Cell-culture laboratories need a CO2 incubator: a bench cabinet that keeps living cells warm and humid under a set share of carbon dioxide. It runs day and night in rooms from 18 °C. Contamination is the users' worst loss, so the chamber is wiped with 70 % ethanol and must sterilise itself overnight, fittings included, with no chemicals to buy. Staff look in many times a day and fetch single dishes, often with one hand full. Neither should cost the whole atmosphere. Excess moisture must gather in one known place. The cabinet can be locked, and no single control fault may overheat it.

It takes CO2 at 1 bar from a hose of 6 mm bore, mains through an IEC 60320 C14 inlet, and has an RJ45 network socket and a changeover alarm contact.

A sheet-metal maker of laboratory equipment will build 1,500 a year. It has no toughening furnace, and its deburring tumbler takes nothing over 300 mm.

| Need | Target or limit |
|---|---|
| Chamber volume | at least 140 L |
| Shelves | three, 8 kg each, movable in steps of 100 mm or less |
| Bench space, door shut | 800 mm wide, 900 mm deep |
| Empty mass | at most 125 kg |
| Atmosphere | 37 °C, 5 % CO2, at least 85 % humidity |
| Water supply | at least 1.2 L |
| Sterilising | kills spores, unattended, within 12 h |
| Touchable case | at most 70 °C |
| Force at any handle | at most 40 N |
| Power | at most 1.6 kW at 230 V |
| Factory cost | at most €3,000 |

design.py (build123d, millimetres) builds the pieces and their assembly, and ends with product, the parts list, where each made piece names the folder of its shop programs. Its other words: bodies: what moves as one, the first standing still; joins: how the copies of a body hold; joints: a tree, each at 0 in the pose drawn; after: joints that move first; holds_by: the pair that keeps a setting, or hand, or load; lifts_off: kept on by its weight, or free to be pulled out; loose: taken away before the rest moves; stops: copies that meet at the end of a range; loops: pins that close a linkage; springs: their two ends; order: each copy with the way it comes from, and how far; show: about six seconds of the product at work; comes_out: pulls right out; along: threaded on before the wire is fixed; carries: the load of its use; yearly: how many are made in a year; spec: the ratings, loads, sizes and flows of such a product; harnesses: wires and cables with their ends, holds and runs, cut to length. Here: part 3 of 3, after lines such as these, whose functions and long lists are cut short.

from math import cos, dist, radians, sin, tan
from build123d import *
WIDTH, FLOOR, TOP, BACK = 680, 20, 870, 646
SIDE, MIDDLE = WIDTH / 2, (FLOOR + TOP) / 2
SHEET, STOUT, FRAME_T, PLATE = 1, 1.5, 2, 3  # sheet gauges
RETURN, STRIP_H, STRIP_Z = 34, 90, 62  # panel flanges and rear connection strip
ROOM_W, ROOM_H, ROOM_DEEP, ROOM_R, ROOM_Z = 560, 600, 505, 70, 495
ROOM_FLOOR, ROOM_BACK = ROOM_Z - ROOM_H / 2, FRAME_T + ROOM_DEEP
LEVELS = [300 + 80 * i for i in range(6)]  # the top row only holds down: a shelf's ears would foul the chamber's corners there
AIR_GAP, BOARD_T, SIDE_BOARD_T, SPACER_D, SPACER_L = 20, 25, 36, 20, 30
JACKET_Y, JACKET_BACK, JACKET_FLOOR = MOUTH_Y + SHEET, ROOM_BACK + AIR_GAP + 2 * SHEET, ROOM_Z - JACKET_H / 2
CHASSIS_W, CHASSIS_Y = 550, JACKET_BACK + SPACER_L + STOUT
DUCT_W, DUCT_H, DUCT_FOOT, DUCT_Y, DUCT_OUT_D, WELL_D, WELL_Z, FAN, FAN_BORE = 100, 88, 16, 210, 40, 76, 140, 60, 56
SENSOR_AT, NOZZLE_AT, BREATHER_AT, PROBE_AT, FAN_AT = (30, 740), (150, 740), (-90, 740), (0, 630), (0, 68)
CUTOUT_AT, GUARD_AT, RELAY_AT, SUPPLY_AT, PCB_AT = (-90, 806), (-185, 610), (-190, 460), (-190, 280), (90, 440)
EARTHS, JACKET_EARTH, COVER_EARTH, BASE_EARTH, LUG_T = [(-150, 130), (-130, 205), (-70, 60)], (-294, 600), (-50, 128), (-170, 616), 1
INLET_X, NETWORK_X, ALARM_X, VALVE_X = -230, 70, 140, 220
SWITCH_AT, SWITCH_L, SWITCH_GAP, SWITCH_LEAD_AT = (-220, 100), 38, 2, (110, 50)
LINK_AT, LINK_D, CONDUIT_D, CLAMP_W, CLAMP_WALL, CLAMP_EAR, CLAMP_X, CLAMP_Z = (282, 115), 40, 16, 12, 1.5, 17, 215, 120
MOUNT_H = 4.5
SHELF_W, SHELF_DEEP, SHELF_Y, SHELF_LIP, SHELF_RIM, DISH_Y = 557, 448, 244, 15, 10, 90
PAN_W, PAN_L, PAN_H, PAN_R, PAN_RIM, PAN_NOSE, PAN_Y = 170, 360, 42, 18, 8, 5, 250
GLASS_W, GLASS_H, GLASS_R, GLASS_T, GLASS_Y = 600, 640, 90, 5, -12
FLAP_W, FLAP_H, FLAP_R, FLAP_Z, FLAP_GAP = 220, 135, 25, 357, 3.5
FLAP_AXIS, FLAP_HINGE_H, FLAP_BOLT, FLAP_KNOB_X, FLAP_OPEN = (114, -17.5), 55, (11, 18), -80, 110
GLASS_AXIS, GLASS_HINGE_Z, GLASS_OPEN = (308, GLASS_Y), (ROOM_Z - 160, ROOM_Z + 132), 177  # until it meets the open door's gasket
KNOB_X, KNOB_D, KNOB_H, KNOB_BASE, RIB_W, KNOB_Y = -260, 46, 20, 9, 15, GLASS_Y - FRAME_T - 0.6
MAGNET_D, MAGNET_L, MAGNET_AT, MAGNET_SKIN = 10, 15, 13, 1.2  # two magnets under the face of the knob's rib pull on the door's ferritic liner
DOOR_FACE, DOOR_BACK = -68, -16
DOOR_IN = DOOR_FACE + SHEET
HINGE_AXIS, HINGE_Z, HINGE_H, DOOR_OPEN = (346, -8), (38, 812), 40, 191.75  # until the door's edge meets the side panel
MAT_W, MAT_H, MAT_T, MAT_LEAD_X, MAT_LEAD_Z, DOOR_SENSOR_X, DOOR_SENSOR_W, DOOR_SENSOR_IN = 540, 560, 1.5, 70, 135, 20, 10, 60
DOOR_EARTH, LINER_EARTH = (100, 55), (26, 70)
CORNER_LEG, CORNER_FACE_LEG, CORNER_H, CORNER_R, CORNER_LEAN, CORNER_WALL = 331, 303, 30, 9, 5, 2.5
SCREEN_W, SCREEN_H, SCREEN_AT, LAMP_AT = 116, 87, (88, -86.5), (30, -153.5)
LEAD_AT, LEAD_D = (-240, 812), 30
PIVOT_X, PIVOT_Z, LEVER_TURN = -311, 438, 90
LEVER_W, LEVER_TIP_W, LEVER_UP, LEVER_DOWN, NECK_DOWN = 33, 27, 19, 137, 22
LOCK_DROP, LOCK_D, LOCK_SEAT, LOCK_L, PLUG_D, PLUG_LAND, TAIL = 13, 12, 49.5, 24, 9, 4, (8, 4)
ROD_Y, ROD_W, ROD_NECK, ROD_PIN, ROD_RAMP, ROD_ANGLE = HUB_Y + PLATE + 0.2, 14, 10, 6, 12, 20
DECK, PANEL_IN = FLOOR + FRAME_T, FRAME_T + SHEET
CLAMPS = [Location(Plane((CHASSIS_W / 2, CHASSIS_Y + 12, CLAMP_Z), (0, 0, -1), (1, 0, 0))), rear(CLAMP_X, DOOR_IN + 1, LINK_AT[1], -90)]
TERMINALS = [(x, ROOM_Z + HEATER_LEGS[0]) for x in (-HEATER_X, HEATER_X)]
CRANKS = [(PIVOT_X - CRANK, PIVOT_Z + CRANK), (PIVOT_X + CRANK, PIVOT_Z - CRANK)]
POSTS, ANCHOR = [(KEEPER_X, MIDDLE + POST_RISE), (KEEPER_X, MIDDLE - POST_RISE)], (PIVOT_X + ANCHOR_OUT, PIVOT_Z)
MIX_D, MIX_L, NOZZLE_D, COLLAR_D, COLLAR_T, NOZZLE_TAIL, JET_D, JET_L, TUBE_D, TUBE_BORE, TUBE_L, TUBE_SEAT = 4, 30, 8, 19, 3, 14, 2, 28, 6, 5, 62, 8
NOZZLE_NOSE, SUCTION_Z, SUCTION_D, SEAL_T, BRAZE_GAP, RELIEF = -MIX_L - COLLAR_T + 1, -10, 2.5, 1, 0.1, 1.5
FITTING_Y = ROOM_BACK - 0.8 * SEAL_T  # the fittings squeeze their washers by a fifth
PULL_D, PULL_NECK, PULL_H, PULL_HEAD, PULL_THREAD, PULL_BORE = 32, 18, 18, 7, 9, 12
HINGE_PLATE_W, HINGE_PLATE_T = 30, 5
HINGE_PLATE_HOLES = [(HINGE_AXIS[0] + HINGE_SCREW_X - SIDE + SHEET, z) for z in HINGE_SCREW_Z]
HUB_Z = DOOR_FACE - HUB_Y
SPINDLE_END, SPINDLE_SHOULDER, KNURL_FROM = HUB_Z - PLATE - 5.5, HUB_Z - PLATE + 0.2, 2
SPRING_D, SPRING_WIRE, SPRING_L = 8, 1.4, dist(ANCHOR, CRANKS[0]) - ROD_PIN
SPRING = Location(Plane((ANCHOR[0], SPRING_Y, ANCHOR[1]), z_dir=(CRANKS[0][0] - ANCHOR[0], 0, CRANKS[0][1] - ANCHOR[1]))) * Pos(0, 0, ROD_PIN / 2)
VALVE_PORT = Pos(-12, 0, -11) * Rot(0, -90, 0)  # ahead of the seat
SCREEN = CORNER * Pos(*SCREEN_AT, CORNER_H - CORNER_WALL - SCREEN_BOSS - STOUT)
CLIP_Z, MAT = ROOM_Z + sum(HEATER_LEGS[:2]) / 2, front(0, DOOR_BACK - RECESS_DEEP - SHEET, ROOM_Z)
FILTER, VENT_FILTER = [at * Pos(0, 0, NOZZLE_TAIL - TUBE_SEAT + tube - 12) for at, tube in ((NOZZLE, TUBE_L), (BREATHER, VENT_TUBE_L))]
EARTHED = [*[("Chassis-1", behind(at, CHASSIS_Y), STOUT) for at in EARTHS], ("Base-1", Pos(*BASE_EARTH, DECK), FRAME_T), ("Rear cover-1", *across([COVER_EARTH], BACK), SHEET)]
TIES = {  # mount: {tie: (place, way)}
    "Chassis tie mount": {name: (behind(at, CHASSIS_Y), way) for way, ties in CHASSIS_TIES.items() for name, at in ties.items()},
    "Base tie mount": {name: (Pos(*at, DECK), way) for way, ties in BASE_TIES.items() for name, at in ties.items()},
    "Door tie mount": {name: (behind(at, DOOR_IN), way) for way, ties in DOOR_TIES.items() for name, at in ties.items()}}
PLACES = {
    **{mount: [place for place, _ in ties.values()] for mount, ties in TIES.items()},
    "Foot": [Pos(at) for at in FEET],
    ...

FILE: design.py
def each(*names):
    return [f"{name}-{i + 1}" for name in names for i in range(len(PLACES.get(name, [0])))]


def put(name, way, travel=40):
    return {"put": [name] if name.startswith("@") or name[-1].isdigit() else each(name), "from": way, "travel": travel}


def group(name, first, *steps):
    return {"group": name, "steps": [{"put": [first]}, *steps]}


def earth(number, back, face):
    stud = f"Earth stud-{number}" if number <= len(EARTHED) else f"Welded earth stud-{number - len(EARTHED)}"
    return [put(stud, back, 15), put(f"Earth washer-{number}", face, 15), put(f"Earth nut-{number}", face, 15)]


def hang(name, axis):
    """A door is lowered onto its pins while it stands open."""
    return {**put(name, ABOVE, 30), "turn": {"at": [*axis, 0], "axis": ABOVE, "angle": 90}}


def joined(how, name, *others):
    """Each copy of name to its one partner, or to the partners in turn."""
    return [[copy, others[i % len(others)], how] for i, copy in enumerate(each(name))]


def made(name, material, finish, **more):
    return {name: {"folder": name.lower().replace(" ", "_"), "material": material, "finish": finish, **more}}


def bought(name, what, finish, material, grams, **more):
    return {name: {"bought": what, "finish": finish, "material": material, "grams": grams, **more}}


def thread(male, d, pitch, start, end):
    return {"male": male, "d": d, "pitch": pitch, "from": start, "to": end}


def spot(place, z=0):
    return [round(v, 2) for v in (place * Pos(0, 0, z)).position]


def end(unit_name, by, at, y, out, dx=0, dz=0, **more):
    """A wire end on a unit that stands at (x, z)."""
    return {"on": f"{unit_name}-1", "by": by, "at": [at[0] + dx, y, at[1] + dz], "out": out, **more}


def plug(ref, **more):
    return {"board": "Controller board-1", "ref": ref, "keyed": "label", **more}


def holds(**across_bundle):
    """Cable ties, each with the diameter of its bundle."""
    return {name: {"tie": f"{mount}-{i + 1}", "at": spot(place, MOUNT_H + across_bundle[name] / 2 + 0.2), "along": [int(way == axis) for axis in "xyz"]}
            for mount, ties in TIES.items() for i, (name, (place, way)) in enumerate(ties.items()) if name in across_bundle}


def cores(amps, *wires):
    """Cores from pin to like pin; each wire is "net colour"."""
    return [[wire.split()[0], str(pin), str(pin), wire.split()[1], amps] for pin, wire in enumerate(wires, 1)]


def lead(start, to, size, *wires):
    return [[net, f"{start}.{pin}", f"{to}.{pin}", f"{size} {colour}", amps] for net, pin, _, colour, amps in cores(*wires)]


FRONT, REAR, LEFT, RIGHT, ABOVE, BELOW = [0, -1, 0], [0, 1, 0], [-1, 0, 0], [1, 0, 0], [0, 0, 1], [0, 0, -1]
STEEL, GALVANISED, STAINLESS, PAINT, BLACK, SILICONE = "steel DC01", "galvanised steel DX51D", "stainless steel 304", "#f0f0ee paint", "#303032 plastic", "#dcdfe0 rubber"
FIBRE, FREE_STAINLESS, BRASS, ROD_STEEL = "ceramic fibre board", "stainless steel 303", "brass C360", "structural steel S355"
LOCK_UNIT, FLAP_UNIT = "key cylinder 12 mm, knurled, with flat tail and key, 90 deg", "glass flap hinge 55 mm, stainless, opens 110 deg"
STANDARD = {
    "TAPPING 4.2x9.5": ["Sill screw", "Lid screw", "Cover screw", "Chassis screw", "Duct screw", "Liner screw"], "TAPPING 4.2x13": ["Housing screw"],
    "TAPPING 3.5x6.5": ["Unit screw"], "TAPPING 3.5x9.5": ["Socket screw", "Screen screw", "Clamp screw"], "TAPPING 3.5x19": ["Fan screw"],
    "ISO7045 M3x6": ["Board screw"], "ISO7045 M4x12": ["Frame leaf screw", "Catch screw", "Keeper screw"], "ISO4017 M8x30": ["Foot screw"], "ISO4035 M8": ["Foot boss nut", "Foot lock nut"],
    "ISO10642 M5x12": ["Cabinet leaf screw", "Door leaf screw"], "CLINCH M4": ["Left nut", "Right nut"], "CLINCH M5": ["Hinge nut"],
    "STUD M4x12": ["Earth stud"], "STUD M4x25": ["Chamber stud"], "STANDOFF M3x10": ["Board post"], "ISO2338 4x6": ["Stop pin"],
    "ISO4032 M4": ["Chamber nut", "Earth nut", "Door earth nut", "Clamp nut"], "ISO4035 M10x1": ["Heater nut", "Valve nut"], "ISO4035 M12x1": ["Switch nut"],
    "ISO4032 M6": ["Spindle nut", "Jacket nut"], "DIN6799 4": ["Post clip", "Crank clip"],
    "ISO7045 M4x16": ["Flap hinge screw"], "ISO7045 M5x14": ["Flap knob screw"], "DIN1587 M4": ["Flap hinge nut"], "ISO10642 M6x12": ["Knob screw"]}
RUSTLESS = ("Chamber stud", "Chamber nut", "Knob screw", "Stop pin", "Catch screw", "Keeper screw", "Flap knob screw", "Flap hinge screw", "Flap hinge nut", "Frame leaf screw", "Cabinet leaf screw", "Door leaf screw", "Liner screw")
PIECES = [
    *[made(name, GALVANISED, PAINT) for name in ("Base", "Front frame", "Left panel", "Right panel", "Lid")],
    *[made(name, STEEL, PAINT) for name in ("Rear cover", "Sensor hood", "Door skin", "Lock plate")],
    made("Hinge plate", STEEL, PAINT, threads=[thread(False, 5, 0.8, [*at, 0], [*at, HINGE_PLATE_T]) for at in HINGE_PLATE_HOLES]),
    made("Guide post", "mild steel S235", PAINT),
    *[made(name, GALVANISED, "zinc steel") for name in ("Chassis", "Cooling duct")],
    *[made(name, STAINLESS, STAINLESS) for name in ("Jacket", "Jacket side", "Cooling well", "Heater clip", "Chamber", "Side wall", "Pan locator", "Shelf", "Water pan", "Centre cup", "Jet pipe", "Gas tube", "Vent tube",
                                                    "Latch plate", "Bolt", "Keeper", "Cabinet leaf", "Door leaf", "Frame leaf", "Glass leaf", "Hub")],
    *[made(name, ROD_STEEL, "zinc steel") for name in ("Upper rod", "Lower rod")],
    made("Door liner", "stainless steel 430", STAINLESS),
    made("Hinge pin", FREE_STAINLESS, STAINLESS),
    *[made(name, BRASS, "brass") for name in ("Crank pin", "Spring pin")],
    made("Spindle", FREE_STAINLESS, STAINLESS, threads=[thread(True, 6, 1, [0, 0, SPINDLE_END], [0, 0, HUB_Z - PLATE])]),
    made("Flap knob", FREE_STAINLESS, STAINLESS, threads=[thread(False, 5, 0.8, [0, 0, 0], [0, 0, PULL_THREAD])]),
    *[made(name, "stainless steel 316", STAINLESS, threads=[thread(True, 10, 1, [0, 0, 2], [0, 0, NOZZLE_TAIL])]) for name in ("Nozzle", "Breather")],
    made("Return spring", STAINLESS, STAINLESS),
    *[made(name, FIBRE, "#d9cf9f felt") for name in ("Side insulation", "Top insulation", "Floor insulation", "Rear insulation", "Door insulation", "Door blanket", "Thermal break")],
    *[made(name, "silicone", SILICONE) for name in ("Glass seal", "Door gasket", "Port plug", "Sealing washer")],
    made("Flap seal", "silicone", "#f4f6f8 rubber"),
    *[bought(name, f"toughened glass pane {size}, cut and drilled to drawing before toughening", "clear", "soda-lime glass", grams)
      for name, size, grams in (("Glass door", "600 x 640 x 5", 4347), ("Flap pane", "213 x 128 x 5", 335))],
    *[made(name, "PPS-GF40", BLACK) for name in ("Latch knob", "Catch")],
    made("Lever", "PA6-GF30", "#3b3b3c plastic"),
    made("Foot", "PA6-GF30", "black plastic"),
    made("Control housing", "PC-ABS V0", "#c80808 plastic"),
    made("Controller board", "FR4", "green plastic"),
    *[{name: {"bought": what, **({"finish": STAINLESS, "material": STAINLESS} if name in RUSTLESS else {})}} for what, names in STANDARD.items() for name in names],
    {"Lamp": {"bought": "LED 3", "finish": "#2ca933 plastic"}},
    bought("Heater", "tubular heating element 230 V 1100 W, 6.5 mm, with M10 bushes", STAINLESS, STAINLESS, 950,
           threads=[thread(True, 10, 1, [x, JACKET_BACK, z], [x, JACKET_BACK + 8, z]) for x, z in TERMINALS]),
    bought("Heater mat", "self-adhesive silicone heating mat 230 V 200 W with thermal fuse", "#b5482a rubber", "silicone", 550),
    bought("Thermal cut-out", "rod thermal cut-out 250 V 16 A, opens at 220 C, manual reset", "#e8e2d0 plastic", "ceramic steatite", 45),
    bought("Safety relay", "power relay, two make contacts 250 V 30 A, coil 24 V 1.7 W, flange mount", "black plastic", "PBT-GF30", 85),
    bought("Door sensor", "self-adhesive Pt1000 surface temperature sensor, insulated for mains", "#c87820 plastic", "silicone", 4),
    bought("Pressure switch", "pressure switch M10x1, 24 V, opens under 0.3 bar", "brass", "brass C360", 35, threads=[thread(True, 10, 1, [0, 0, -8], [0, 0, 0])]),
    bought("Solid-state relay", "twin solid-state relay 240 V 10 A, input 4 to 32 V", "black plastic", "PBT-GF30", 90),
    bought("Power supply", "enclosed power supply 230 V to 24 V 35 W", "aluminium", "aluminium 5052-H32", 230),
    bought("Mains inlet", "mains inlet C14 with fuse T10A and two-pole switch, 250 V 10 A", "black plastic", "PA6", 45),
    bought("Network socket", "serial to Ethernet module with RJ45 socket, 5 V 0.7 W", "zinc steel", STEEL, 20),
    bought("Alarm socket", "DIN panel socket, 3 pins, 24 V", "zinc steel", STEEL, 12),
    bought("Fan", "fan 60 x 15, 24 V 1.2 W", "black plastic", "PBT-GF30", 40),
    bought("Gas valve", "solenoid valve 2/2, normally closed, 24 V 2 W, bulkhead barb 6 mm", "brass", "brass C360", 120,
           threads=[thread(True, 10, 1, [0, 0, 0], [0, 0, 9]), thread(False, 10, 1, spot(VALVE_PORT), spot(VALVE_PORT, -11))]),
    bought("Vent filter", "sterile vent filter, hydrophobic glass fibre, 50 mm disc, push-in 6 mm", "white plastic", "PP", 20),
    bought("Gas filter", "gas filter 0.2 um, 50 mm disc, push-in 6 mm", "white plastic", "PP", 25),
    bought("CO2 sensor", "infrared CO2 sensor 0 to 20 %, bears 180 C, 24 V 1 W", STAINLESS, "stainless steel 316", 220),
    bought("Temperature probe", "twin Pt100 temperature sensor, stem 6 mm, with flange", STAINLESS, "stainless steel 316", 40),
    bought("Door switch", "inductive proximity sensor M12, range 4 mm, 24 V 0.2 W, NPN", "black plastic", "PBT-GF30", 25, threads=[thread(True, 12, 1, [0, 0, 0], [0, 0, SWITCH_L])]),
    bought("Touch screen", "touch screen display 5.7 inch with serial port, 24 V 4 W", "#9a9d98 plastic", "PC", 240),
    bought("Spacer", "ceramic spacer 20 x 6.5 x 30", "white plastic", "ceramic steatite", 21),
    bought("Stand-off", "insulating spacer 10 x 4.3 x 16", "#8a6b3c plastic", "PPS-GF40", 2),
    bought("Jacket stud", "weld screw M6x40, DIN 34817", STAINLESS, STAINLESS, 10, threads=[thread(True, 6, 1, [0, 0, 1], [0, 0, 40 - SHEET])]),
    bought("Welded earth stud", "weld stud M4x12, stainless", STAINLESS, STAINLESS, 2, threads=[thread(True, 4, 0.7, [0, 0, 1], [0, 0, 12])]),
    bought("Insulation pin", "insulation weld pin 3 x 31 with foot", STAINLESS, STAINLESS, 2),
    bought("Insulation clip", "self-locking insulation clip 38 for pin 3", "zinc steel", "spring steel", 4),
    bought("Fitting nut", "weld nut M10x1", STAINLESS, STAINLESS, 6, threads=[thread(False, 10, 1, [0, 0, 0], [0, 0, 5])]),
    bought("Foot nut", "self-clinching nut M8", "zinc steel", "mild steel S235", 4, threads=[thread(False, 8, 1.25, [0, 0, -0.9], [0, 0, 5.5])]),
    bought("Knob post", "weld standoff M6x18", STAINLESS, STAINLESS, 4, threads=[thread(False, 6, 1, [0, 0, 0], [0, 0, 18])]),
    bought("Glide strip", "self-adhesive PEEK glide tape 16 x 0.5", "#c8c8c4 plastic", "PEEK", 1),
    bought("Conduit clamp", "P-clip 16 for conduit", "black plastic", "PA6", 2),
    bought("Probe grommet", "silicone push-in grommet 6 x 12", SILICONE, "silicone", 1),
    bought("Chassis grommet", "grommet 13 x 18", "black rubber", "rubber EPDM", 1),
    bought("Sensor grommet", "silicone grommet 25 x 32", SILICONE, "silicone", 5),
    bought("Skin grommet", "grommet 22 x 30", "black rubber", "rubber EPDM", 3),
    bought("Frame grommet", "grommet 34 x 40 for 2 mm sheet", "black rubber", "rubber EPDM", 4),
    bought("Liner grommet", "grommet 34 x 40 for 1 mm sheet", "black rubber", "rubber EPDM", 4),
    bought("Spindle bush", "flanged plain bush 10 x 12", "#d8d0a0 plastic", "acetal (POM)", 1),
    bought("Wave washer", "wave spring washer 8.9 x 16, 30 N at 0.6", STAINLESS, "stainless spring steel 301", 0.3, flexible=True),
    *[bought(name, "toothed lock washer M4", "zinc steel", "spring steel", 0.2) for name in ("Earth washer", "Door earth washer")],
    *[bought(name, f"PTFE washer {size}", "white plastic", "PTFE", 0.2) for name, size in (("Flap hinge washer", "4.3 x 9 x 0.8"), ("Flap knob washer", "5.3 x 10 x 1"))],
    bought("Hinge washer", "self-lubricating thrust washer 8 x 14 x 1.5", "brass", "sintered bronze", 1),
    bought("Cross pin", "spring pin ISO 8752 3x30", STAINLESS, "stainless steel 420", 1),
    bought("Magnet", f"SmCo rod magnet {MAGNET_D} x {MAGNET_L}, Br 1.05 T", STAINLESS, "magnet SmCo", 10),
    *[bought(name, "weld stud M4x12", "copper", "mild steel S235", 2, threads=[thread(True, 4, 0.7, [0, 0, 1], [0, 0, 12])]) for name in ("Door earth stud", "Clamp stud")],
    *[bought(name, LOCK_UNIT, "chrome", "brass C360", grams) for name, grams in (("Lock barrel", 12), ("Lock plug", 22), ("Key", 9))],
    *[bought(f"{name} flap leaf", FLAP_UNIT, STAINLESS, STAINLESS, 35) for name in ("Fixed", "Moving")],
    *[bought(name, "self-adhesive cable tie mount 19 x 19", "white plastic", "PA6", 1) for name in TIES],
    bought("Culture dish", "Petri dish 90 with lid", "clear", "PS", 18, prop=True),
]
DOOR_OPENED = {"lever": LEVER_TURN, "door": DOOR_OPEN}
ALL_OPENED = {**DOOR_OPENED, "knob": 90, "glass": GLASS_OPEN}
SHELVES = ["lower shelf", "middle shelf", "upper shelf"]
SHELF_OUT, PAN_LIFT, DISH_LIFT = 480, 30, 40
LIVE, NEUTRAL, EARTH = "0.75 mm2 silicone brown", "0.75 mm2 silicone blue", "0.75 mm2 silicone green-yellow"
SCREEN_XZ, LAMP_XZ = [(x - SIDE, TOP + z) for x, z in (SCREEN_AT, LAMP_AT)]
SCREEN_BACK, RELAY_FACE, SUPPLY_Y, HUNG = SCREEN.position.Y + 3, CHASSIS_Y + 24, CHASSIS_Y + 8, {"after": "@door"}
DOOR_PLUG = {"by": "Mini-Fit 3", "at": [10, CHASSIS_Y + 15, 135], "row": ABOVE}

BAY_CLAMP, DOOR_CLAMP = [{"by": f"Conduit clamp-{i + 1}", "at": spot(CLAMPS[i], CONDUIT_D / 2 + CLAMP_WALL), "along": way} for i, way in enumerate((REAR, LEFT))]
HARNESSES = [
    {"name": "Mains", "after": "Valve nut-1",
     "ends": {"inlet": end("Mains inlet", "spade 4.8", (INLET_X, STRIP_Z), BACK - 26, FRONT, row=RIGHT, pitch=10), "earth": end("Earth stud", "ring M4", EARTHS[0], CHASSIS_Y, LEFT, row=REAR),
              "bond": end("Earth stud", "ring M4", EARTHS[1], CHASSIS_Y, RIGHT, row=REAR, on="Earth stud-2"), "door": {**DOOR_PLUG, "out": LEFT, "mates": "Door.mains"},
              "supply": end("Power supply", "screw", SUPPLY_AT, SUPPLY_Y, BELOW, -8, -50, row=RIGHT, pitch=9), "cutout": end("Thermal cut-out", "spade 6.3", CUTOUT_AT, CHASSIS_Y + 12, REAR, row=ABOVE, pitch=10),
              "relay": end("Solid-state relay", "spade 6.3", RELAY_AT, RELAY_FACE, REAR, -12, row=ABOVE, pitch=12), "guard": end("Safety relay", "spade 6.3", GUARD_AT, RELAY_FACE, REAR, -14, row=ABOVE, pitch=10),
              "jacket": end("Welded earth stud", "ring M4", JACKET_EARTH, JACKET_BACK + 1, ABOVE, row=REAR),
              **{name: end("Heater", "spade 6.3", at, JACKET_BACK + SPACER_L + 6, REAR) for name, at in zip(("left", "right"), TERMINALS)}},
     "holds": holds(m1=7.5, m2=6, m3=6.5, m4=6, m5=4.6, m6=2.2, m7=4.6),
     "runs": [["inlet", 115, "m1", 245, "m2", 155, "m3", 125, "m4", 220, "m5", 375, "m6", 200, "right"], ["earth", 110, "m1"], ["m1", 100, "supply"], ["relay", 130, "m3"], ["m3", 115, "guard"], ["m4", 80, "left"],
              ["m4", 145, "jacket"], ["m5", 105, "cutout"], ["door", 120, "m7", 160, "m1"], ["bond", 65, "m7"]],
     "wires": [["L", "inlet.1", "supply.1", LIVE, 0.2], ["N", "inlet.2", "supply.2", NEUTRAL, 0.2], ["PE", "inlet.3", "earth.1", EARTH], ["PE", "earth.1", "supply.3", EARTH],
               ["PE", "bond.1", "jacket.1", EARTH], ["PE", "bond.1", "door.3", EARTH],
               ["L", "inlet.1", "cutout.1", LIVE, 5.7], ["L_CUT", "cutout.2", "guard.1", LIVE, 5.7], ["L_SAFE", "guard.2", "relay.1", LIVE, 5.7], ["N", "inlet.2", "guard.3", NEUTRAL, 5.7],
               ["L_JACKET", "relay.2", "left.1", LIVE, 4.8], ["N_SAFE", "guard.4", "right.1", NEUTRAL, 4.8], ["L_DOOR", "relay.3", "door.1", LIVE, 0.9], ["N_SAFE", "guard.4", "door.2", NEUTRAL, 0.9]]},
    {"name": "Bonding", "after": "Valve nut-1",  # frame, side panels and lid are bonded by their screws, on lands that are masked from the paint
     "ends": {"chassis": end("Earth stud", "ring M4", EARTHS[2], CHASSIS_Y, LEFT, row=REAR, on="Earth stud-3"), "cover": end("Earth stud", "ring M4", COVER_EARTH, BACK, LEFT, row=FRONT, on="Earth stud-5"),
              "base": {"on": "Earth stud-4", "by": "ring M4", "at": [*BASE_EARTH, DECK], "out": RIGHT, "row": ABOVE}},
     "runs": [["chassis", 110, "base"], ["base", 165, "cover"]], "wires": [["PE", "chassis.1", "base.1", EARTH], ["PE", "base.1", "cover.1", EARTH]]},
    {"name": "Supply", "after": "Valve nut-1",
     "ends": {"in": plug("J1"), "drive": plug("J6"), "hold": plug("J13"), "supply": end("Power supply", "screw", SUPPLY_AT, SUPPLY_Y, ABOVE, 0, 50, row=RIGHT, pitch=9),
              "relay": end("Solid-state relay", "JST XH 3", RELAY_AT, RELAY_FACE, REAR, 12, 10, row=ABOVE), "coil": end("Safety relay", "spade 4.8", GUARD_AT, RELAY_FACE, REAR, 16, row=ABOVE, pitch=12)},
     "holds": holds(c5=4.6),
     "runs": [["in", 105, "c5", 205, "supply"], ["drive", 115, "c5"], ["hold", 115, "c5"], ["c5", 155, "relay"], ["c5", 255, "coil"]],
     "wires": lead("in", "supply", "AWG22", 0.7, "+24V red", "GND black") + lead("drive", "relay", "AWG24", 0.03, "+24V red", "JACKET orange", "DOOR yellow")
              + lead("hold", "coil", "AWG22", 0.08, "+24V red", "GUARD violet")},
    {"name": "Sensors", "after": "Valve nut-1",
     "ends": {"pt": plug("J2"), "safe": plug("J12"), "co2": plug("J3"), "probe": end("Temperature probe", "lead", PROBE_AT, CHASSIS_Y + 10, REAR),
              "sensor": end("CO2 sensor", "JST XH 3", SENSOR_AT, CHASSIS_Y + 30, BELOW, 0, -18, row=RIGHT)},
     "holds": holds(c4=4.4),
     "runs": [["pt", 90, "c4", 115, "probe"], ["safe", 115, "c4"], ["co2", 105, "c4"], ["c4", 180, "sensor"]],
     "wires": [*lead("pt", "probe", "AWG24 PTFE", 0.001, "PT_A red", "PT_B white"), ["SAFE_A", "safe.1", "probe.3", "AWG24 PTFE yellow", 0.001], ["SAFE_B", "safe.2", "probe.4", "AWG24 PTFE black", 0.001],
               *lead("co2", "sensor", "AWG24", 0.05, "+24V red", "CO2 green", "GND black")]},
    {"name": "Outputs", "after": "Valve nut-1",
     "ends": {**{ref.lower(): plug(ref) for ref in ("J4", "J5", "J8", "J9", "J10", "J15")}, "fan": end("Fan", "lead", FAN_AT, CHASSIS_Y + 8, RIGHT, FAN / 2, 12),
              "valve": end("Gas valve", "lead", (VALVE_X, STRIP_Z), BACK - 36, LEFT, -12), "alarm": end("Alarm socket", "solder", (ALARM_X, STRIP_Z), BACK - 18, FRONT, row=RIGHT, pitch=5),
              "pressure": end("Pressure switch", "lead", (VALVE_X, STRIP_Z), BACK - 13, ABOVE, -34, 9), "switch": end("Door switch", "lead", SWITCH_AT, DOOR_BACK + SWITCH_GAP + SWITCH_L, REAR),
              "network": end("Network socket", "JST XH 4", (NETWORK_X, STRIP_Z), BACK - 36, FRONT, row=RIGHT)},
     "holds": holds(c1=7.4, c2=7.4, c3=7.4, p1=4, p2=4, p3=4),
     "runs": [["j4", 90, "c1", 92, "c2", 82, "c3", 190, "valve"], ["j5", 100, "c1"], ["j8", 165, "c1"], ["j9", 90, "c1"], ["j10", 90, "c1"], ["j15", 105, "c1"],
              ["c3", 125, "fan"], ["c3", 155, "alarm"], ["c3", 135, "network"], ["c3", 170, "pressure"],
              ["switch", 205, "p1", 265, "p2", 235, "p3", 240, [SWITCH_LEAD_AT[0], CHASSIS_Y, SWITCH_LEAD_AT[1]], "c3"]],
     "wires": lead("j4", "valve", "AWG24", 0.09, "+24V red", "VALVE blue") + lead("j5", "fan", "AWG24", 0.05, "+24V red", "FAN black") + lead("j15", "pressure", "AWG24", 0.001, "PRESSURE grey", "GND black")
              + lead("j9", "alarm", "AWG22", 1, "ALARM_NC white", "ALARM_C brown", "ALARM_NO green") + lead("j10", "network", "AWG24", 0.15, "+5V orange", "GND black", "TX1 green", "RX1 yellow"),
     "cables": [{"kind": "3x0.14 cable", "from": "j8", "to": "switch", "cores": cores(0.01, "+24V brown", "SHUT black", "GND blue")}]},
    {"name": "Gas hose", "after": "Valve nut-1",
     "ends": {"valve": end("Gas valve", "fitting", (VALVE_X, STRIP_Z), BACK - FRAME_T - 36, ABOVE, 0, 26), "filter": end("Gas filter", "fitting", NOZZLE_AT, FILTER.position.Y + 35, BELOW, 0, -18)},
     "holds": holds(g1=6), "runs": [["valve", 325, "g1", 345, "filter"]], "cables": [{"kind": "PU hose 6x4", "d": 6, "from": "valve", "to": "filter"}]},
    {"name": "Lamp lead", "after": "Screen screw-4",
     "ends": {"screen": end("Touch screen", "JST PH 2", SCREEN_XZ, SCREEN_BACK, REAR, -45, -35, row=RIGHT), "lamp": end("Lamp", "solder", LAMP_XZ, DOOR_FACE - CORNER_H + CORNER_WALL + 5, REAR)},
     "runs": [["screen", 50, "lamp"]], "wires": lead("screen", "lamp", "AWG28", 0.01, "LAMP_A green", "LAMP_K black")},
    # Sheathed cables cross the hinge in a conduit that is clamped at both ends; it is pushed straight through to the rear bay when the door is hung
    {"name": "Door", "after": "Clamp nut-1",
     "ends": {"mains": {**DOOR_PLUG, "out": RIGHT, "mates": "Mains.door", **HUNG}, "j7": plug("J7", **HUNG), "j14": plug("J14", **HUNG),
              "screen": end("Touch screen", "JST XH 4", LEAD_AT, SCREEN_BACK, REAR, row=ABOVE), "skin": end("Door earth stud", "ring M4", DOOR_EARTH, DOOR_IN + 1, ABOVE, row=REAR),
              "liner": end("Welded earth stud", "ring M4", LINER_EARTH, DOOR_BACK - SHEET - 1, RIGHT, row=FRONT, on="Welded earth stud-2"),
              "mat": end("Heater mat", "lead", (MAT_LEAD_X, MAT_LEAD_Z), MAT.position.Y - 2.5, BELOW, row=RIGHT, pitch=8), "sensor": end("Door sensor", "lead", (DOOR_SENSOR_X, MAT_LEAD_Z), MAT.position.Y - 2.5, BELOW),
              "cores": {"by": "strip", "at": [CLAMP_X - 60, DOOR_IN + 12, LINK_AT[1] + 3], "along": LEFT, "body": "door"}},
     "holds": {"door": DOOR_CLAMP, **holds(**{f"e{i}": 4.7 for i in range(1, 7)}), **{name: {**hold, **HUNG} for name, hold in {"bay": BAY_CLAMP, **holds(d3=7.3, d4=10.4)}.items()}},
     "runs": [["mains", 125, "d4", 175, "bay"], ["d4", 230, "d3", 180, "j7"], ["d3", 155, "j14"],
              {"via": ["bay", 860, [150, 330, 70], [LINK_AT[0], 90, LINK_AT[1] - 15], [LINK_AT[0], 15, LINK_AT[1]], [LINK_AT[0], DOOR_BACK - 8, LINK_AT[1]], "door"], "cover": "conduit 12"},
              ["door", 145, [150, DOOR_IN + 8, 80], "e1", 235, "e2", 285, "e3", 275, "e4", 185, "e5", 365, "e6", 135, "screen"],
              ["door", 63, "cores", 125, "mat"], ["cores", 90, "skin"], ["skin", 120, "liner"], ["door", 240, "sensor"]],
     "wires": [["L_DOOR", "cores.1", "mat.1", LIVE, 0.9], ["N_SAFE", "cores.2", "mat.2", NEUTRAL, 0.9], ["PE", "cores.3", "skin.1", EARTH], ["PE", "skin.1", "liner.1", EARTH]],
     "cables": [{"kind": "3x0.75 silicone cable", "from": "mains", "to": "cores", "cores": cores(0.9, "L_DOOR brown", "N_SAFE blue", "PE green-yellow")},
                {"kind": "4x0.14 screened silicone cable", "from": "j7", "to": "screen", "cores": cores(0.2, "+24V brown", "GND white", "TX0 green", "RX0 yellow")},
                {"kind": "2x0.14 PTFE cable", "d": 2.6, "from": "j14", "to": "sensor", "cores": cores(0.001, "DOOR_PT red", "GND white")}]}]


def act(name, joint, to, grip, at, by, curve, source="estimated"):
    return {"act": name, "joint": joint, "from": 0, "to": to, "grip": grip, "at": at, "hold": "Base-1", "by": by, "curve": curve, "source": source}


HANDLE = [PIVOT_X, DOOR_FACE - 33, PIVOT_Z - LEVER_DOWN + 20]
ACTS = [
    act("turn key", "key", 90, "Key-1", [PIVOT_X, DOOR_FACE - LOCK_SEAT - 14, PIVOT_Z - LOCK_DROP], ["the cylinder's sprung pins"], [[0, 100], [10, 60], [80, 60], [90, 100]]),
    act("turn door lever", "lever", LEVER_TURN, "Lever-1", HANDLE, ["Return spring-1", ["Upper rod-1", "Keeper-1"], ["Lower rod-1", "Keeper-2"]], [[0, 6.5], [20, 5], [45, 2], [60, 0], [LEVER_TURN, -2]], "worked"),
    act("door", "door", 120, "Lever-1", HANDLE, [*each("Magnet"), "suction of the gasket"], [[0, 20], [0.1, 16], [0.5, 13], [2, 2], [120, 1]], "magnets worked, suction estimated"),
    act("open flap", "flap", FLAP_OPEN, "Flap knob-1", [FLAP_KNOB_X, GLASS_Y - PULL_H + 2, FLAP_Z], [["Flap seal-1", "Glass door-1"]], [[0, 10], [1, 10], [4, 0.3], [FLAP_OPEN, 0.2]], "worked"),
    act("lift dish", "dish", DISH_LIFT, "Culture dish-1", [0, DISH_Y, LEVELS[0] + 13], [], [[0, 0.2], [DISH_LIFT, 0.2]], "worked"),
    act("turn glass latch", "knob", 90, "Latch knob-1", [KNOB_X, KNOB_Y - 14, ROOM_Z], [["Wave washer-1", "Bolt-1"], ["Bolt-1", "Catch-1"], "back pressure of the glass seal"], [[0, 650], [10, 600], [20, 70], [90, 70]]),
    act("glass door", "glass", 115, "Latch knob-1", [KNOB_X, KNOB_Y - 14, ROOM_Z], [["Glass seal-1", "Glass door-1"], "suction"], [[0, 10], [1, 2], [3, 0.5], [115, 0.5]]),
    act("drawer", "middle shelf", SHELF_OUT, "Shelf-2", [0, SHELF_Y - SHELF_DEEP / 2 + STOUT, LEVELS[2] - 10], [["Shelf-2", wall] for wall in each("Side wall")], [[0, 9], [5, 7], [SHELF_OUT, 7]], "worked"),
    act("lift water pan", "pan", PAN_LIFT, "Water pan-1", [0, PAN_Y - PAN_L / 2 - PAN_RIM + 1, ROOM_FLOOR + PAN_H - SHEET], [], [[0, 10], [PAN_LIFT, 10]], "worked")]

product = {
    "name": "CO2 incubator, 170 L",
    "yearly": 1500,
    "pieces": {name: entry for piece in PIECES for name, entry in piece.items()},
    "bodies": {
        "cabinet": ["Base-1"],
        "door": each("Door skin", "Door liner", "Liner screw", "Door gasket", "Door insulation", "Door blanket", "Heater mat", "Door sensor", "Liner grommet", "Skin grommet", "Door earth stud", "Door earth nut", "Control housing",
                     "Housing screw", "Touch screen", "Screen screw", "Lamp", "Lock plate", "Spindle bush", "Guide post", "Post clip", "Hinge plate", "Door leaf", "Door leaf screw", "Return spring",
                     "Door tie mount", "Door earth washer", "Clamp stud", "Clamp nut") + ["Conduit clamp-2", "Welded earth stud-2", "Earth washer-7", "Earth nut-7"],
        "lever": each("Lever", "Lock barrel", "Spindle", "Cross pin", "Hub", "Spindle nut", "Crank pin", "Spring pin", "Crank clip"),
        "key": each("Lock plug", "Key"),  # the key can be drawn out of its plug
        "upper rod": ["Upper rod-1"],
        "lower rod": ["Lower rod-1"],
        "glass": each("Glass door", "Port plug", "Glass leaf", "Latch plate", "Glide strip", "Knob post", "Stop pin", "Wave washer", "Knob screw", "Fixed flap leaf", "Flap hinge screw", "Flap hinge washer", "Flap hinge nut"),
        "knob": each("Latch knob", "Bolt", "Magnet"),
        "flap": each("Flap pane", "Flap seal", "Flap knob", "Flap knob washer", "Flap knob screw", "Moving flap leaf"),
        **{name: [copy] for name, copy in zip(SHELVES, each("Shelf"))},
        "pan": each("Water pan", "Centre cup"),
        "dish": ["Culture dish-1"]},
    "joins": [
        # Self-clinching studs, nuts and posts hold by the sheet that flows into their grooves
        *joined("press", "Chamber stud", "Front frame-1"), *joined("press", "Foot nut", "Left panel-1", "Left panel-1", "Right panel-1", "Right panel-1"), *joined("press", "Left nut", "Left panel-1"),
        *[join for name in ("Right nut", "Hinge nut") for join in joined("press", name, "Right panel-1")],
        *joined("press", "Board post", "Chassis-1"), *joined("press", "Earth stud", *[sheet for sheet, *_ in EARTHED]),
        *[["Jacket-1", copy, "weld"] for copy in each("Jacket side", "Cooling well", "Jacket stud", "Insulation pin")],  # spot, tack and stud welds
        *joined("weld", "Welded earth stud", "Jacket-1", "Door liner-1"), *joined("weld", "Fitting nut", "Chamber-1"), *joined("clamp", "Insulation clip", *each("Insulation pin")),
        *joined("weld", "Side wall", "Chamber-1"), *joined("weld", "Pan locator", "Chamber-1"),
        *joined("weld", "Heater clip", "Jacket side-1", "Jacket side-2", "Jacket-1"), *joined("weld", "Sensor hood", "Rear cover-1"), *joined("weld", "Centre cup", "Water pan-1"),
        *[join for name in ("Lock plate", "Hinge plate", "Clamp stud", "Door earth stud") for join in joined("weld", name, "Door skin-1")],
        *joined("weld", "Guide post", "Door skin-1", "Door skin-1", "Lock plate-1"),
        *joined("rests", "Side insulation", "Floor insulation-1"), ["Top insulation-1", "Jacket-1", "rests"], *[["Rear insulation-1", spacer, "rests"] for spacer in each("Spacer")],
        *joined("solder", "Jet pipe", "Nozzle-1"), ["Gas tube-1", "Nozzle-1", "solder"], ["Vent tube-1", "Breather-1", "solder"],  # silver brazed with a torch
        ["Gas filter-1", "Gas tube-1", "press"], ["Vent filter-1", "Vent tube-1", "press"],  # push-in collets, which are released to change the filters
        ["Port plug-1", "Glass door-1", "press"],  # pushed in by hand, and pulled out to take a gas sample
        *[["Glass seal-1", on, "glue"] for on in each("Front frame", "Chamber")],
        *[join for name in ("Glass leaf", "Latch plate") for join in joined("glue", name, "Glass door-1")],
        ["Moving flap leaf-1", "Flap pane-1", "glue"], ["Knob post-1", "Latch plate-1", "weld"], ["Stop pin-1", "Latch plate-1", "weld"], ["Glide strip-1", "Latch plate-1", "glue"], *joined("glue", "Magnet", "Latch knob-1"),
        ["Knob screw-1", "Knob post-1", "glue"], ["Spindle nut-1", "Spindle-1", "glue"],  # heat-resistant thread-locking compound
        *joined("press", "Hinge pin", *each("Cabinet leaf", "Frame leaf")),
        ["Door gasket-1", "Door liner-1", "snap"], ["Heater mat-1", "Door liner-1", "glue"], ["Door sensor-1", "Door liner-1", "glue"], ["Lamp-1", "Control housing-1", "glue"],
        *joined("glue", "Door insulation", "Door skin-1", "Door insulation-1"), ["Door blanket-1", "Door insulation-2", "glue"],
        ["Spindle bush-1", "Lock plate-1", "press"], ["Spindle-1", "Lever-1", "press"], ["Cross pin-1", "Spindle-1", "press"], ["Lock barrel-1", "Lever-1", "press"], ["Crank pin-1", "Hub-1", "press"], ["Spring pin-1", "Hub-1", "press"],
        *[join for name, on in zip(TIES, each("Chassis", "Base", "Door skin")) for join in joined("glue", name, on)]],
    "joints": [
        {"name": "door", "type": "hinge", "on": "cabinet", "moves": "door", "at": [*HINGE_AXIS, MIDDLE], "axis": ABOVE, "range": [0, DOOR_OPEN], "after": {"lever": LEVER_TURN}, "holds_by": "hand"},
        {"name": "lever", "type": "hinge", "on": "door", "moves": "lever", "at": [PIVOT_X, DOOR_FACE, PIVOT_Z], "axis": FRONT, "range": [0, LEVER_TURN]},
        {"name": "key", "type": "hinge", "on": "lever", "moves": "key", "at": [PIVOT_X, DOOR_FACE, PIVOT_Z - LOCK_DROP], "axis": REAR, "range": [0, 90], "holds_by": ["Lock plug-1", "Lock barrel-1"]},
        *[{"name": name, "type": "hinge", "on": "lever", "moves": name, "at": [x, ROD_Y, z], "axis": FRONT} for name, (x, z) in zip(("upper rod", "lower rod"), CRANKS)],
        {"name": "glass", "type": "hinge", "on": "cabinet", "moves": "glass", "at": [*GLASS_AXIS, ROOM_Z], "axis": ABOVE, "range": [0, GLASS_OPEN], "after": {**DOOR_OPENED, "knob": 90}, "holds_by": "hand", "lifts_off": True},
        {"name": "knob", "type": "hinge", "on": "glass", "moves": "knob", "at": [KNOB_X, KNOB_Y, ROOM_Z], "axis": REAR, "range": [0, 90], "after": DOOR_OPENED, "holds_by": ["Wave washer-1", "Bolt-1"]},
        {"name": "flap", "type": "hinge", "on": "glass", "moves": "flap", "at": [*FLAP_AXIS, FLAP_Z], "axis": ABOVE, "range": [0, FLAP_OPEN], "after": DOOR_OPENED, "holds_by": ["Flap seal-1", "Glass door-1"]},
        *[{"name": name, "type": "slide", "on": "cabinet", "moves": name, "at": [0, SHELF_Y, z], "axis": FRONT, "range": [0, SHELF_OUT], "after": ALL_OPENED, "comes_out": True, "lifts_off": True}
          for name, z in zip(SHELVES, LEVELS[::2])],
        {"name": "pan", "type": "slide", "on": "cabinet", "moves": "pan", "at": [0, PAN_Y, ROOM_FLOOR], "axis": ABOVE, "range": [0, PAN_LIFT], "after": ALL_OPENED, "loose": True},
        {"name": "dish", "type": "slide", "on": "lower shelf", "moves": "dish", "at": [0, DISH_Y, LEVELS[0]], "axis": ABOVE, "range": [0, DISH_LIFT], "after": {**DOOR_OPENED, "flap": FLAP_OPEN}, "loose": True}],
    "loops": [{"between": [name, "door"], "type": "slot", "at": [x, ROD_Y, z], "axis": FRONT, "along": ABOVE} for name, (x, z) in zip(("upper rod", "lower rod"), POSTS)],
    "stops": [
        {"joint": "door", "at": DOOR_OPEN, "between": ["Door skin-1", "Right panel-1"]},
        *[{"joint": "lever", "at": at, "between": ["Lock plug-1", "Lock plate-1"]} for at in (0, LEVER_TURN)],
        *[{"joint": "knob", "at": at, "between": ["Latch knob-1", "Stop pin-1"]} for at in (0, 90)],
        {"joint": "glass", "at": GLASS_OPEN, "between": ["Glass door-1", "Door gasket-1"]}],
    "springs": [{"copy": "Return spring-1", "from": ["door", spot(SPRING)], "to": ["lever", spot(SPRING, SPRING_L)]}],
    "order": [
        {"put": ["Base-1"]}, *earth(4, BELOW, ABOVE), put("Base tie mount", ABOVE), put("Cooling duct", ABOVE, 100), put("Duct screw", BELOW),
        group("chamber", "Chamber-1", put("Side wall-1", LEFT), put("Side wall-2", RIGHT), put("Pan locator", ABOVE), put("Fitting nut", REAR), put("Sensor grommet", FRONT), put("Probe grommet", FRONT)),
        group("jacket", "Jacket-1", put("Cooling well", BELOW, 60), put("Jacket side-1", LEFT), put("Jacket side-2", RIGHT), put("Heater clip", FRONT, 80), put("Jacket stud", FRONT, 50), put("Insulation pin", BELOW),
              *earth(6, REAR, REAR), put("Heater", FRONT, 600), put("Heater nut", REAR)),
        group("frame", "Front frame-1", put("Chamber stud", FRONT), put("Frame grommet", FRONT), put("Door switch", FRONT), put("Switch nut-1", FRONT), put("Switch nut-2", REAR),
              put("Stand-off", REAR), *[put(layer, REAR) for layer in each("Thermal break")], put("@chamber", REAR, 700), put("@jacket", REAR, 700), put("Chamber nut", REAR),
              put("Floor insulation", BELOW), put("Insulation clip", BELOW), put("Side insulation-1", RIGHT), put("Side insulation-2", LEFT), put("Top insulation", ABOVE)),
        put("@frame", ABOVE, 150), put("Sill screw", FRONT), put("Spacer", REAR, 50), put("Rear insulation", REAR, 60),
        group("chassis", "Chassis-1", put("Board post", FRONT), *[step for i in (1, 2, 3) for step in earth(i, FRONT, REAR)], put("Chassis grommet", REAR), put("Chassis tie mount", REAR),
              put("Conduit clamp-1", RIGHT), put("Clamp screw", RIGHT)),
        {"put": ["@chassis"], "path": [[0, 30, 0], [0, 0, 900]]}, put("Chassis screw", BELOW), put("Jacket nut", REAR),
        group("nozzle", "Nozzle-1", put("Jet pipe", REAR), put("Gas tube", REAR), put("Sealing washer-1", REAR, 80)), put("@nozzle", FRONT, 100),
        group("breather", "Breather-1", put("Vent tube", REAR), put("Sealing washer-2", REAR, 150)), put("@breather", FRONT, 160),
        *[put(name, REAR, 140) for name in ("CO2 sensor", "Temperature probe", "Thermal cut-out", "Safety relay", "Solid-state relay", "Power supply", "Unit screw", "Gas filter", "Controller board", "Board screw")],
        {"put": ["Fan-1"], "path": [[0, 25, 0], [0, 0, 80], [0, 80, 0]]}, put("Fan screw", REAR, 25), *[put(name, REAR, 100) for name in ("Mains inlet", "Network socket", "Alarm socket", "Socket screw")],
        group("valve", "Gas valve-1", put("Pressure switch", LEFT)), {"put": ["@valve"], "path": [[0, -22, 0], [0, 0, 100]]}, put("Valve nut", REAR),
        group("left", "Left panel-1", put("Left nut", REAR), put("Foot nut-1", ABOVE), put("Foot nut-2", ABOVE)), put("@left", LEFT, 80),
        group("right", "Right panel-1", put("Right nut", REAR), put("Hinge nut", REAR), put("Foot nut-3", ABOVE), put("Foot nut-4", ABOVE)), put("@right", RIGHT, 80),
        *[step for i in range(1, 5) for step in (group(f"foot {i}", f"Foot-{i}", put(f"Foot screw-{i}", BELOW), put(f"Foot boss nut-{i}", ABOVE), put(f"Foot lock nut-{i}", ABOVE)), put(f"@foot {i}", BELOW))],
        put("Lid", ABOVE), put("Lid screw", FRONT),
        *[step for i, leaf in enumerate(each("Cabinet leaf", "Frame leaf"), 1) for step in (group(f"hinge {i}", leaf, put(f"Hinge pin-{i}", ABOVE), put(f"Hinge washer-{i}", ABOVE)), put(f"@hinge {i}", FRONT))],
        *[put(name, FRONT) for name in ("Cabinet leaf screw", "Frame leaf screw", "Keeper", "Keeper screw", "Glass seal")],
        group("pan", "Water pan-1", put("Centre cup", ABOVE, 50)), {"put": ["@pan"], "path": [[0, 0, PAN_LIFT], [0, -SHELF_OUT, 0]]}, put("Shelf", FRONT, SHELF_OUT), put("Culture dish", FRONT, 180),
        group("knob", "Latch knob-1", put("Magnet", REAR), put("Bolt", REAR)),
        group("latch", "Latch plate-1", put("Knob post", REAR), put("Stop pin", FRONT), put("Glide strip", FRONT), put("Wave washer", FRONT), put("@knob", FRONT), put("Knob screw", FRONT)),
        group("flap", "Flap pane-1", put("Flap seal", FRONT), put("Flap knob washer-1", REAR), put("Flap knob washer-2", FRONT), put("Flap knob screw", REAR), put("Flap knob", FRONT)),
        group("glass", "Glass door-1", put("Glass leaf", FRONT), put("@latch", FRONT), put("Port plug", FRONT), put("@flap", FRONT),
              *[put(copy, way) for copy, way in zip(each("Flap hinge washer"), (REAR, REAR, FRONT, FRONT))], {"put": each("Fixed flap leaf", "Moving flap leaf"), "from": FRONT, "travel": 30},
              put("Flap hinge screw", REAR), put("Flap hinge nut", FRONT)),
        hang("@glass", GLASS_AXIS), put("Catch", LEFT), put("Catch screw", FRONT),
        group("control", "Control housing-1", put("Lamp", REAR), put("Touch screen", REAR), put("Screen screw", REAR)),
        group("lever", "Lever-1", put("Spindle", REAR), put("Cross pin", RIGHT), {"put": each("Lock barrel", "Lock plug"), "from": FRONT, "travel": 70}, put("Key", FRONT)),
        group("hub", "Hub-1", put("Crank pin", FRONT), put("Spring pin", FRONT)),
        group("liner", "Door liner-1", *earth(7, FRONT, FRONT), put("Heater mat", FRONT), put("Door sensor", FRONT), put("Liner grommet", REAR), put("Door gasket", REAR)),
        group("door", "Door skin-1", *[put(name, REAR, 60) for name in ("Lock plate", "Guide post", "Door earth stud", "Clamp stud", "Hinge plate", "Spindle bush", "Skin grommet", "Door earth washer", "Door earth nut", "Door tie mount")],
              put("@control", FRONT), put("@lever", FRONT),
              *[put(name, REAR, 60) for name in ("Housing screw", "@hub", "Spindle nut")],
              *[{"put": [rod], "path": [[0, 15, 0], [0, 0, way], [0, 50, 0]]} for rod, way in (("Upper rod-1", -15), ("Lower rod-1", 15))],
              put("Post clip", LEFT, 8), put("Crank clip", LEFT, 8),
              *[put(name, REAR, 60) for name in ("Return spring", "Conduit clamp-2", "Clamp nut", *each("Door insulation"), "Door blanket", "@liner", "Liner screw", "Door leaf", "Door leaf screw")]),
        hang("@door", HINGE_AXIS),  # the door is hung with its lever turned
        group("cover", "Rear cover-1", put("Sensor hood", REAR), *earth(5, REAR, FRONT)), put("@cover", REAR), put("Cover screw", REAR), put("Vent filter", REAR)],
    "harnesses": HARNESSES,
    "show": [
        {"move": {"lever": LEVER_TURN}, "seconds": 0.7}, {"move": {"door": 125}, "seconds": 1.3}, {"move": {"flap": 90}, "seconds": 0.6}, {"move": {"flap": 0}, "seconds": 0.5},
        {"move": {"knob": 90}, "seconds": 0.5}, {"move": {"glass": 115}, "seconds": 1.2}, {"move": {"middle shelf": 250}, "seconds": 1}, {"light": True, "seconds": 0.5}],
    "carries": [{"on": [copy], "newtons": 100} for copy in each("Shelf")],
    "spec": {
        "size": [None, None, TOP], "grams": 98000, "volts": 230, "watts": 1400, "ip": 20, "hot": {"Heater-1": 350, "Heater mat-1": 190}, "range_c": [18, 180], "meets": ["water", "ethanol"],
        "wetted": each("Chamber", "Side wall", "Pan locator", "Shelf", "Water pan", "Centre cup", "Nozzle", "Jet pipe", "Breather", "Gas tube", "Vent tube", "Probe grommet", "Flap hinge washer", "Flap knob washer", "Glass door", "Glass seal", "Flap pane", "Flap seal", "Port plug", "Sensor grommet", "Sealing washer"),
        "flows": [{"of": "carbon dioxide", "bar": 1, "in": [NOZZLE_AT[0], FILTER.position.Y, NOZZLE_AT[1]], "out": [NOZZLE_AT[0], ROOM_BACK + NOZZLE_NOSE + 1, NOZZLE_AT[1]], "bore": 1},
                  {"of": "air", "bar": 0.005, "in": [BREATHER_AT[0], FITTING_Y - 1, BREATHER_AT[1]], "out": spot(VENT_FILTER, 32), "bore": 4}],
        "loads": [{"in": "Chamber-1", "bar": 0.005}],  # the breather is always open
        "bar": 0.005, "mates": [], "acts": ACTS},
}
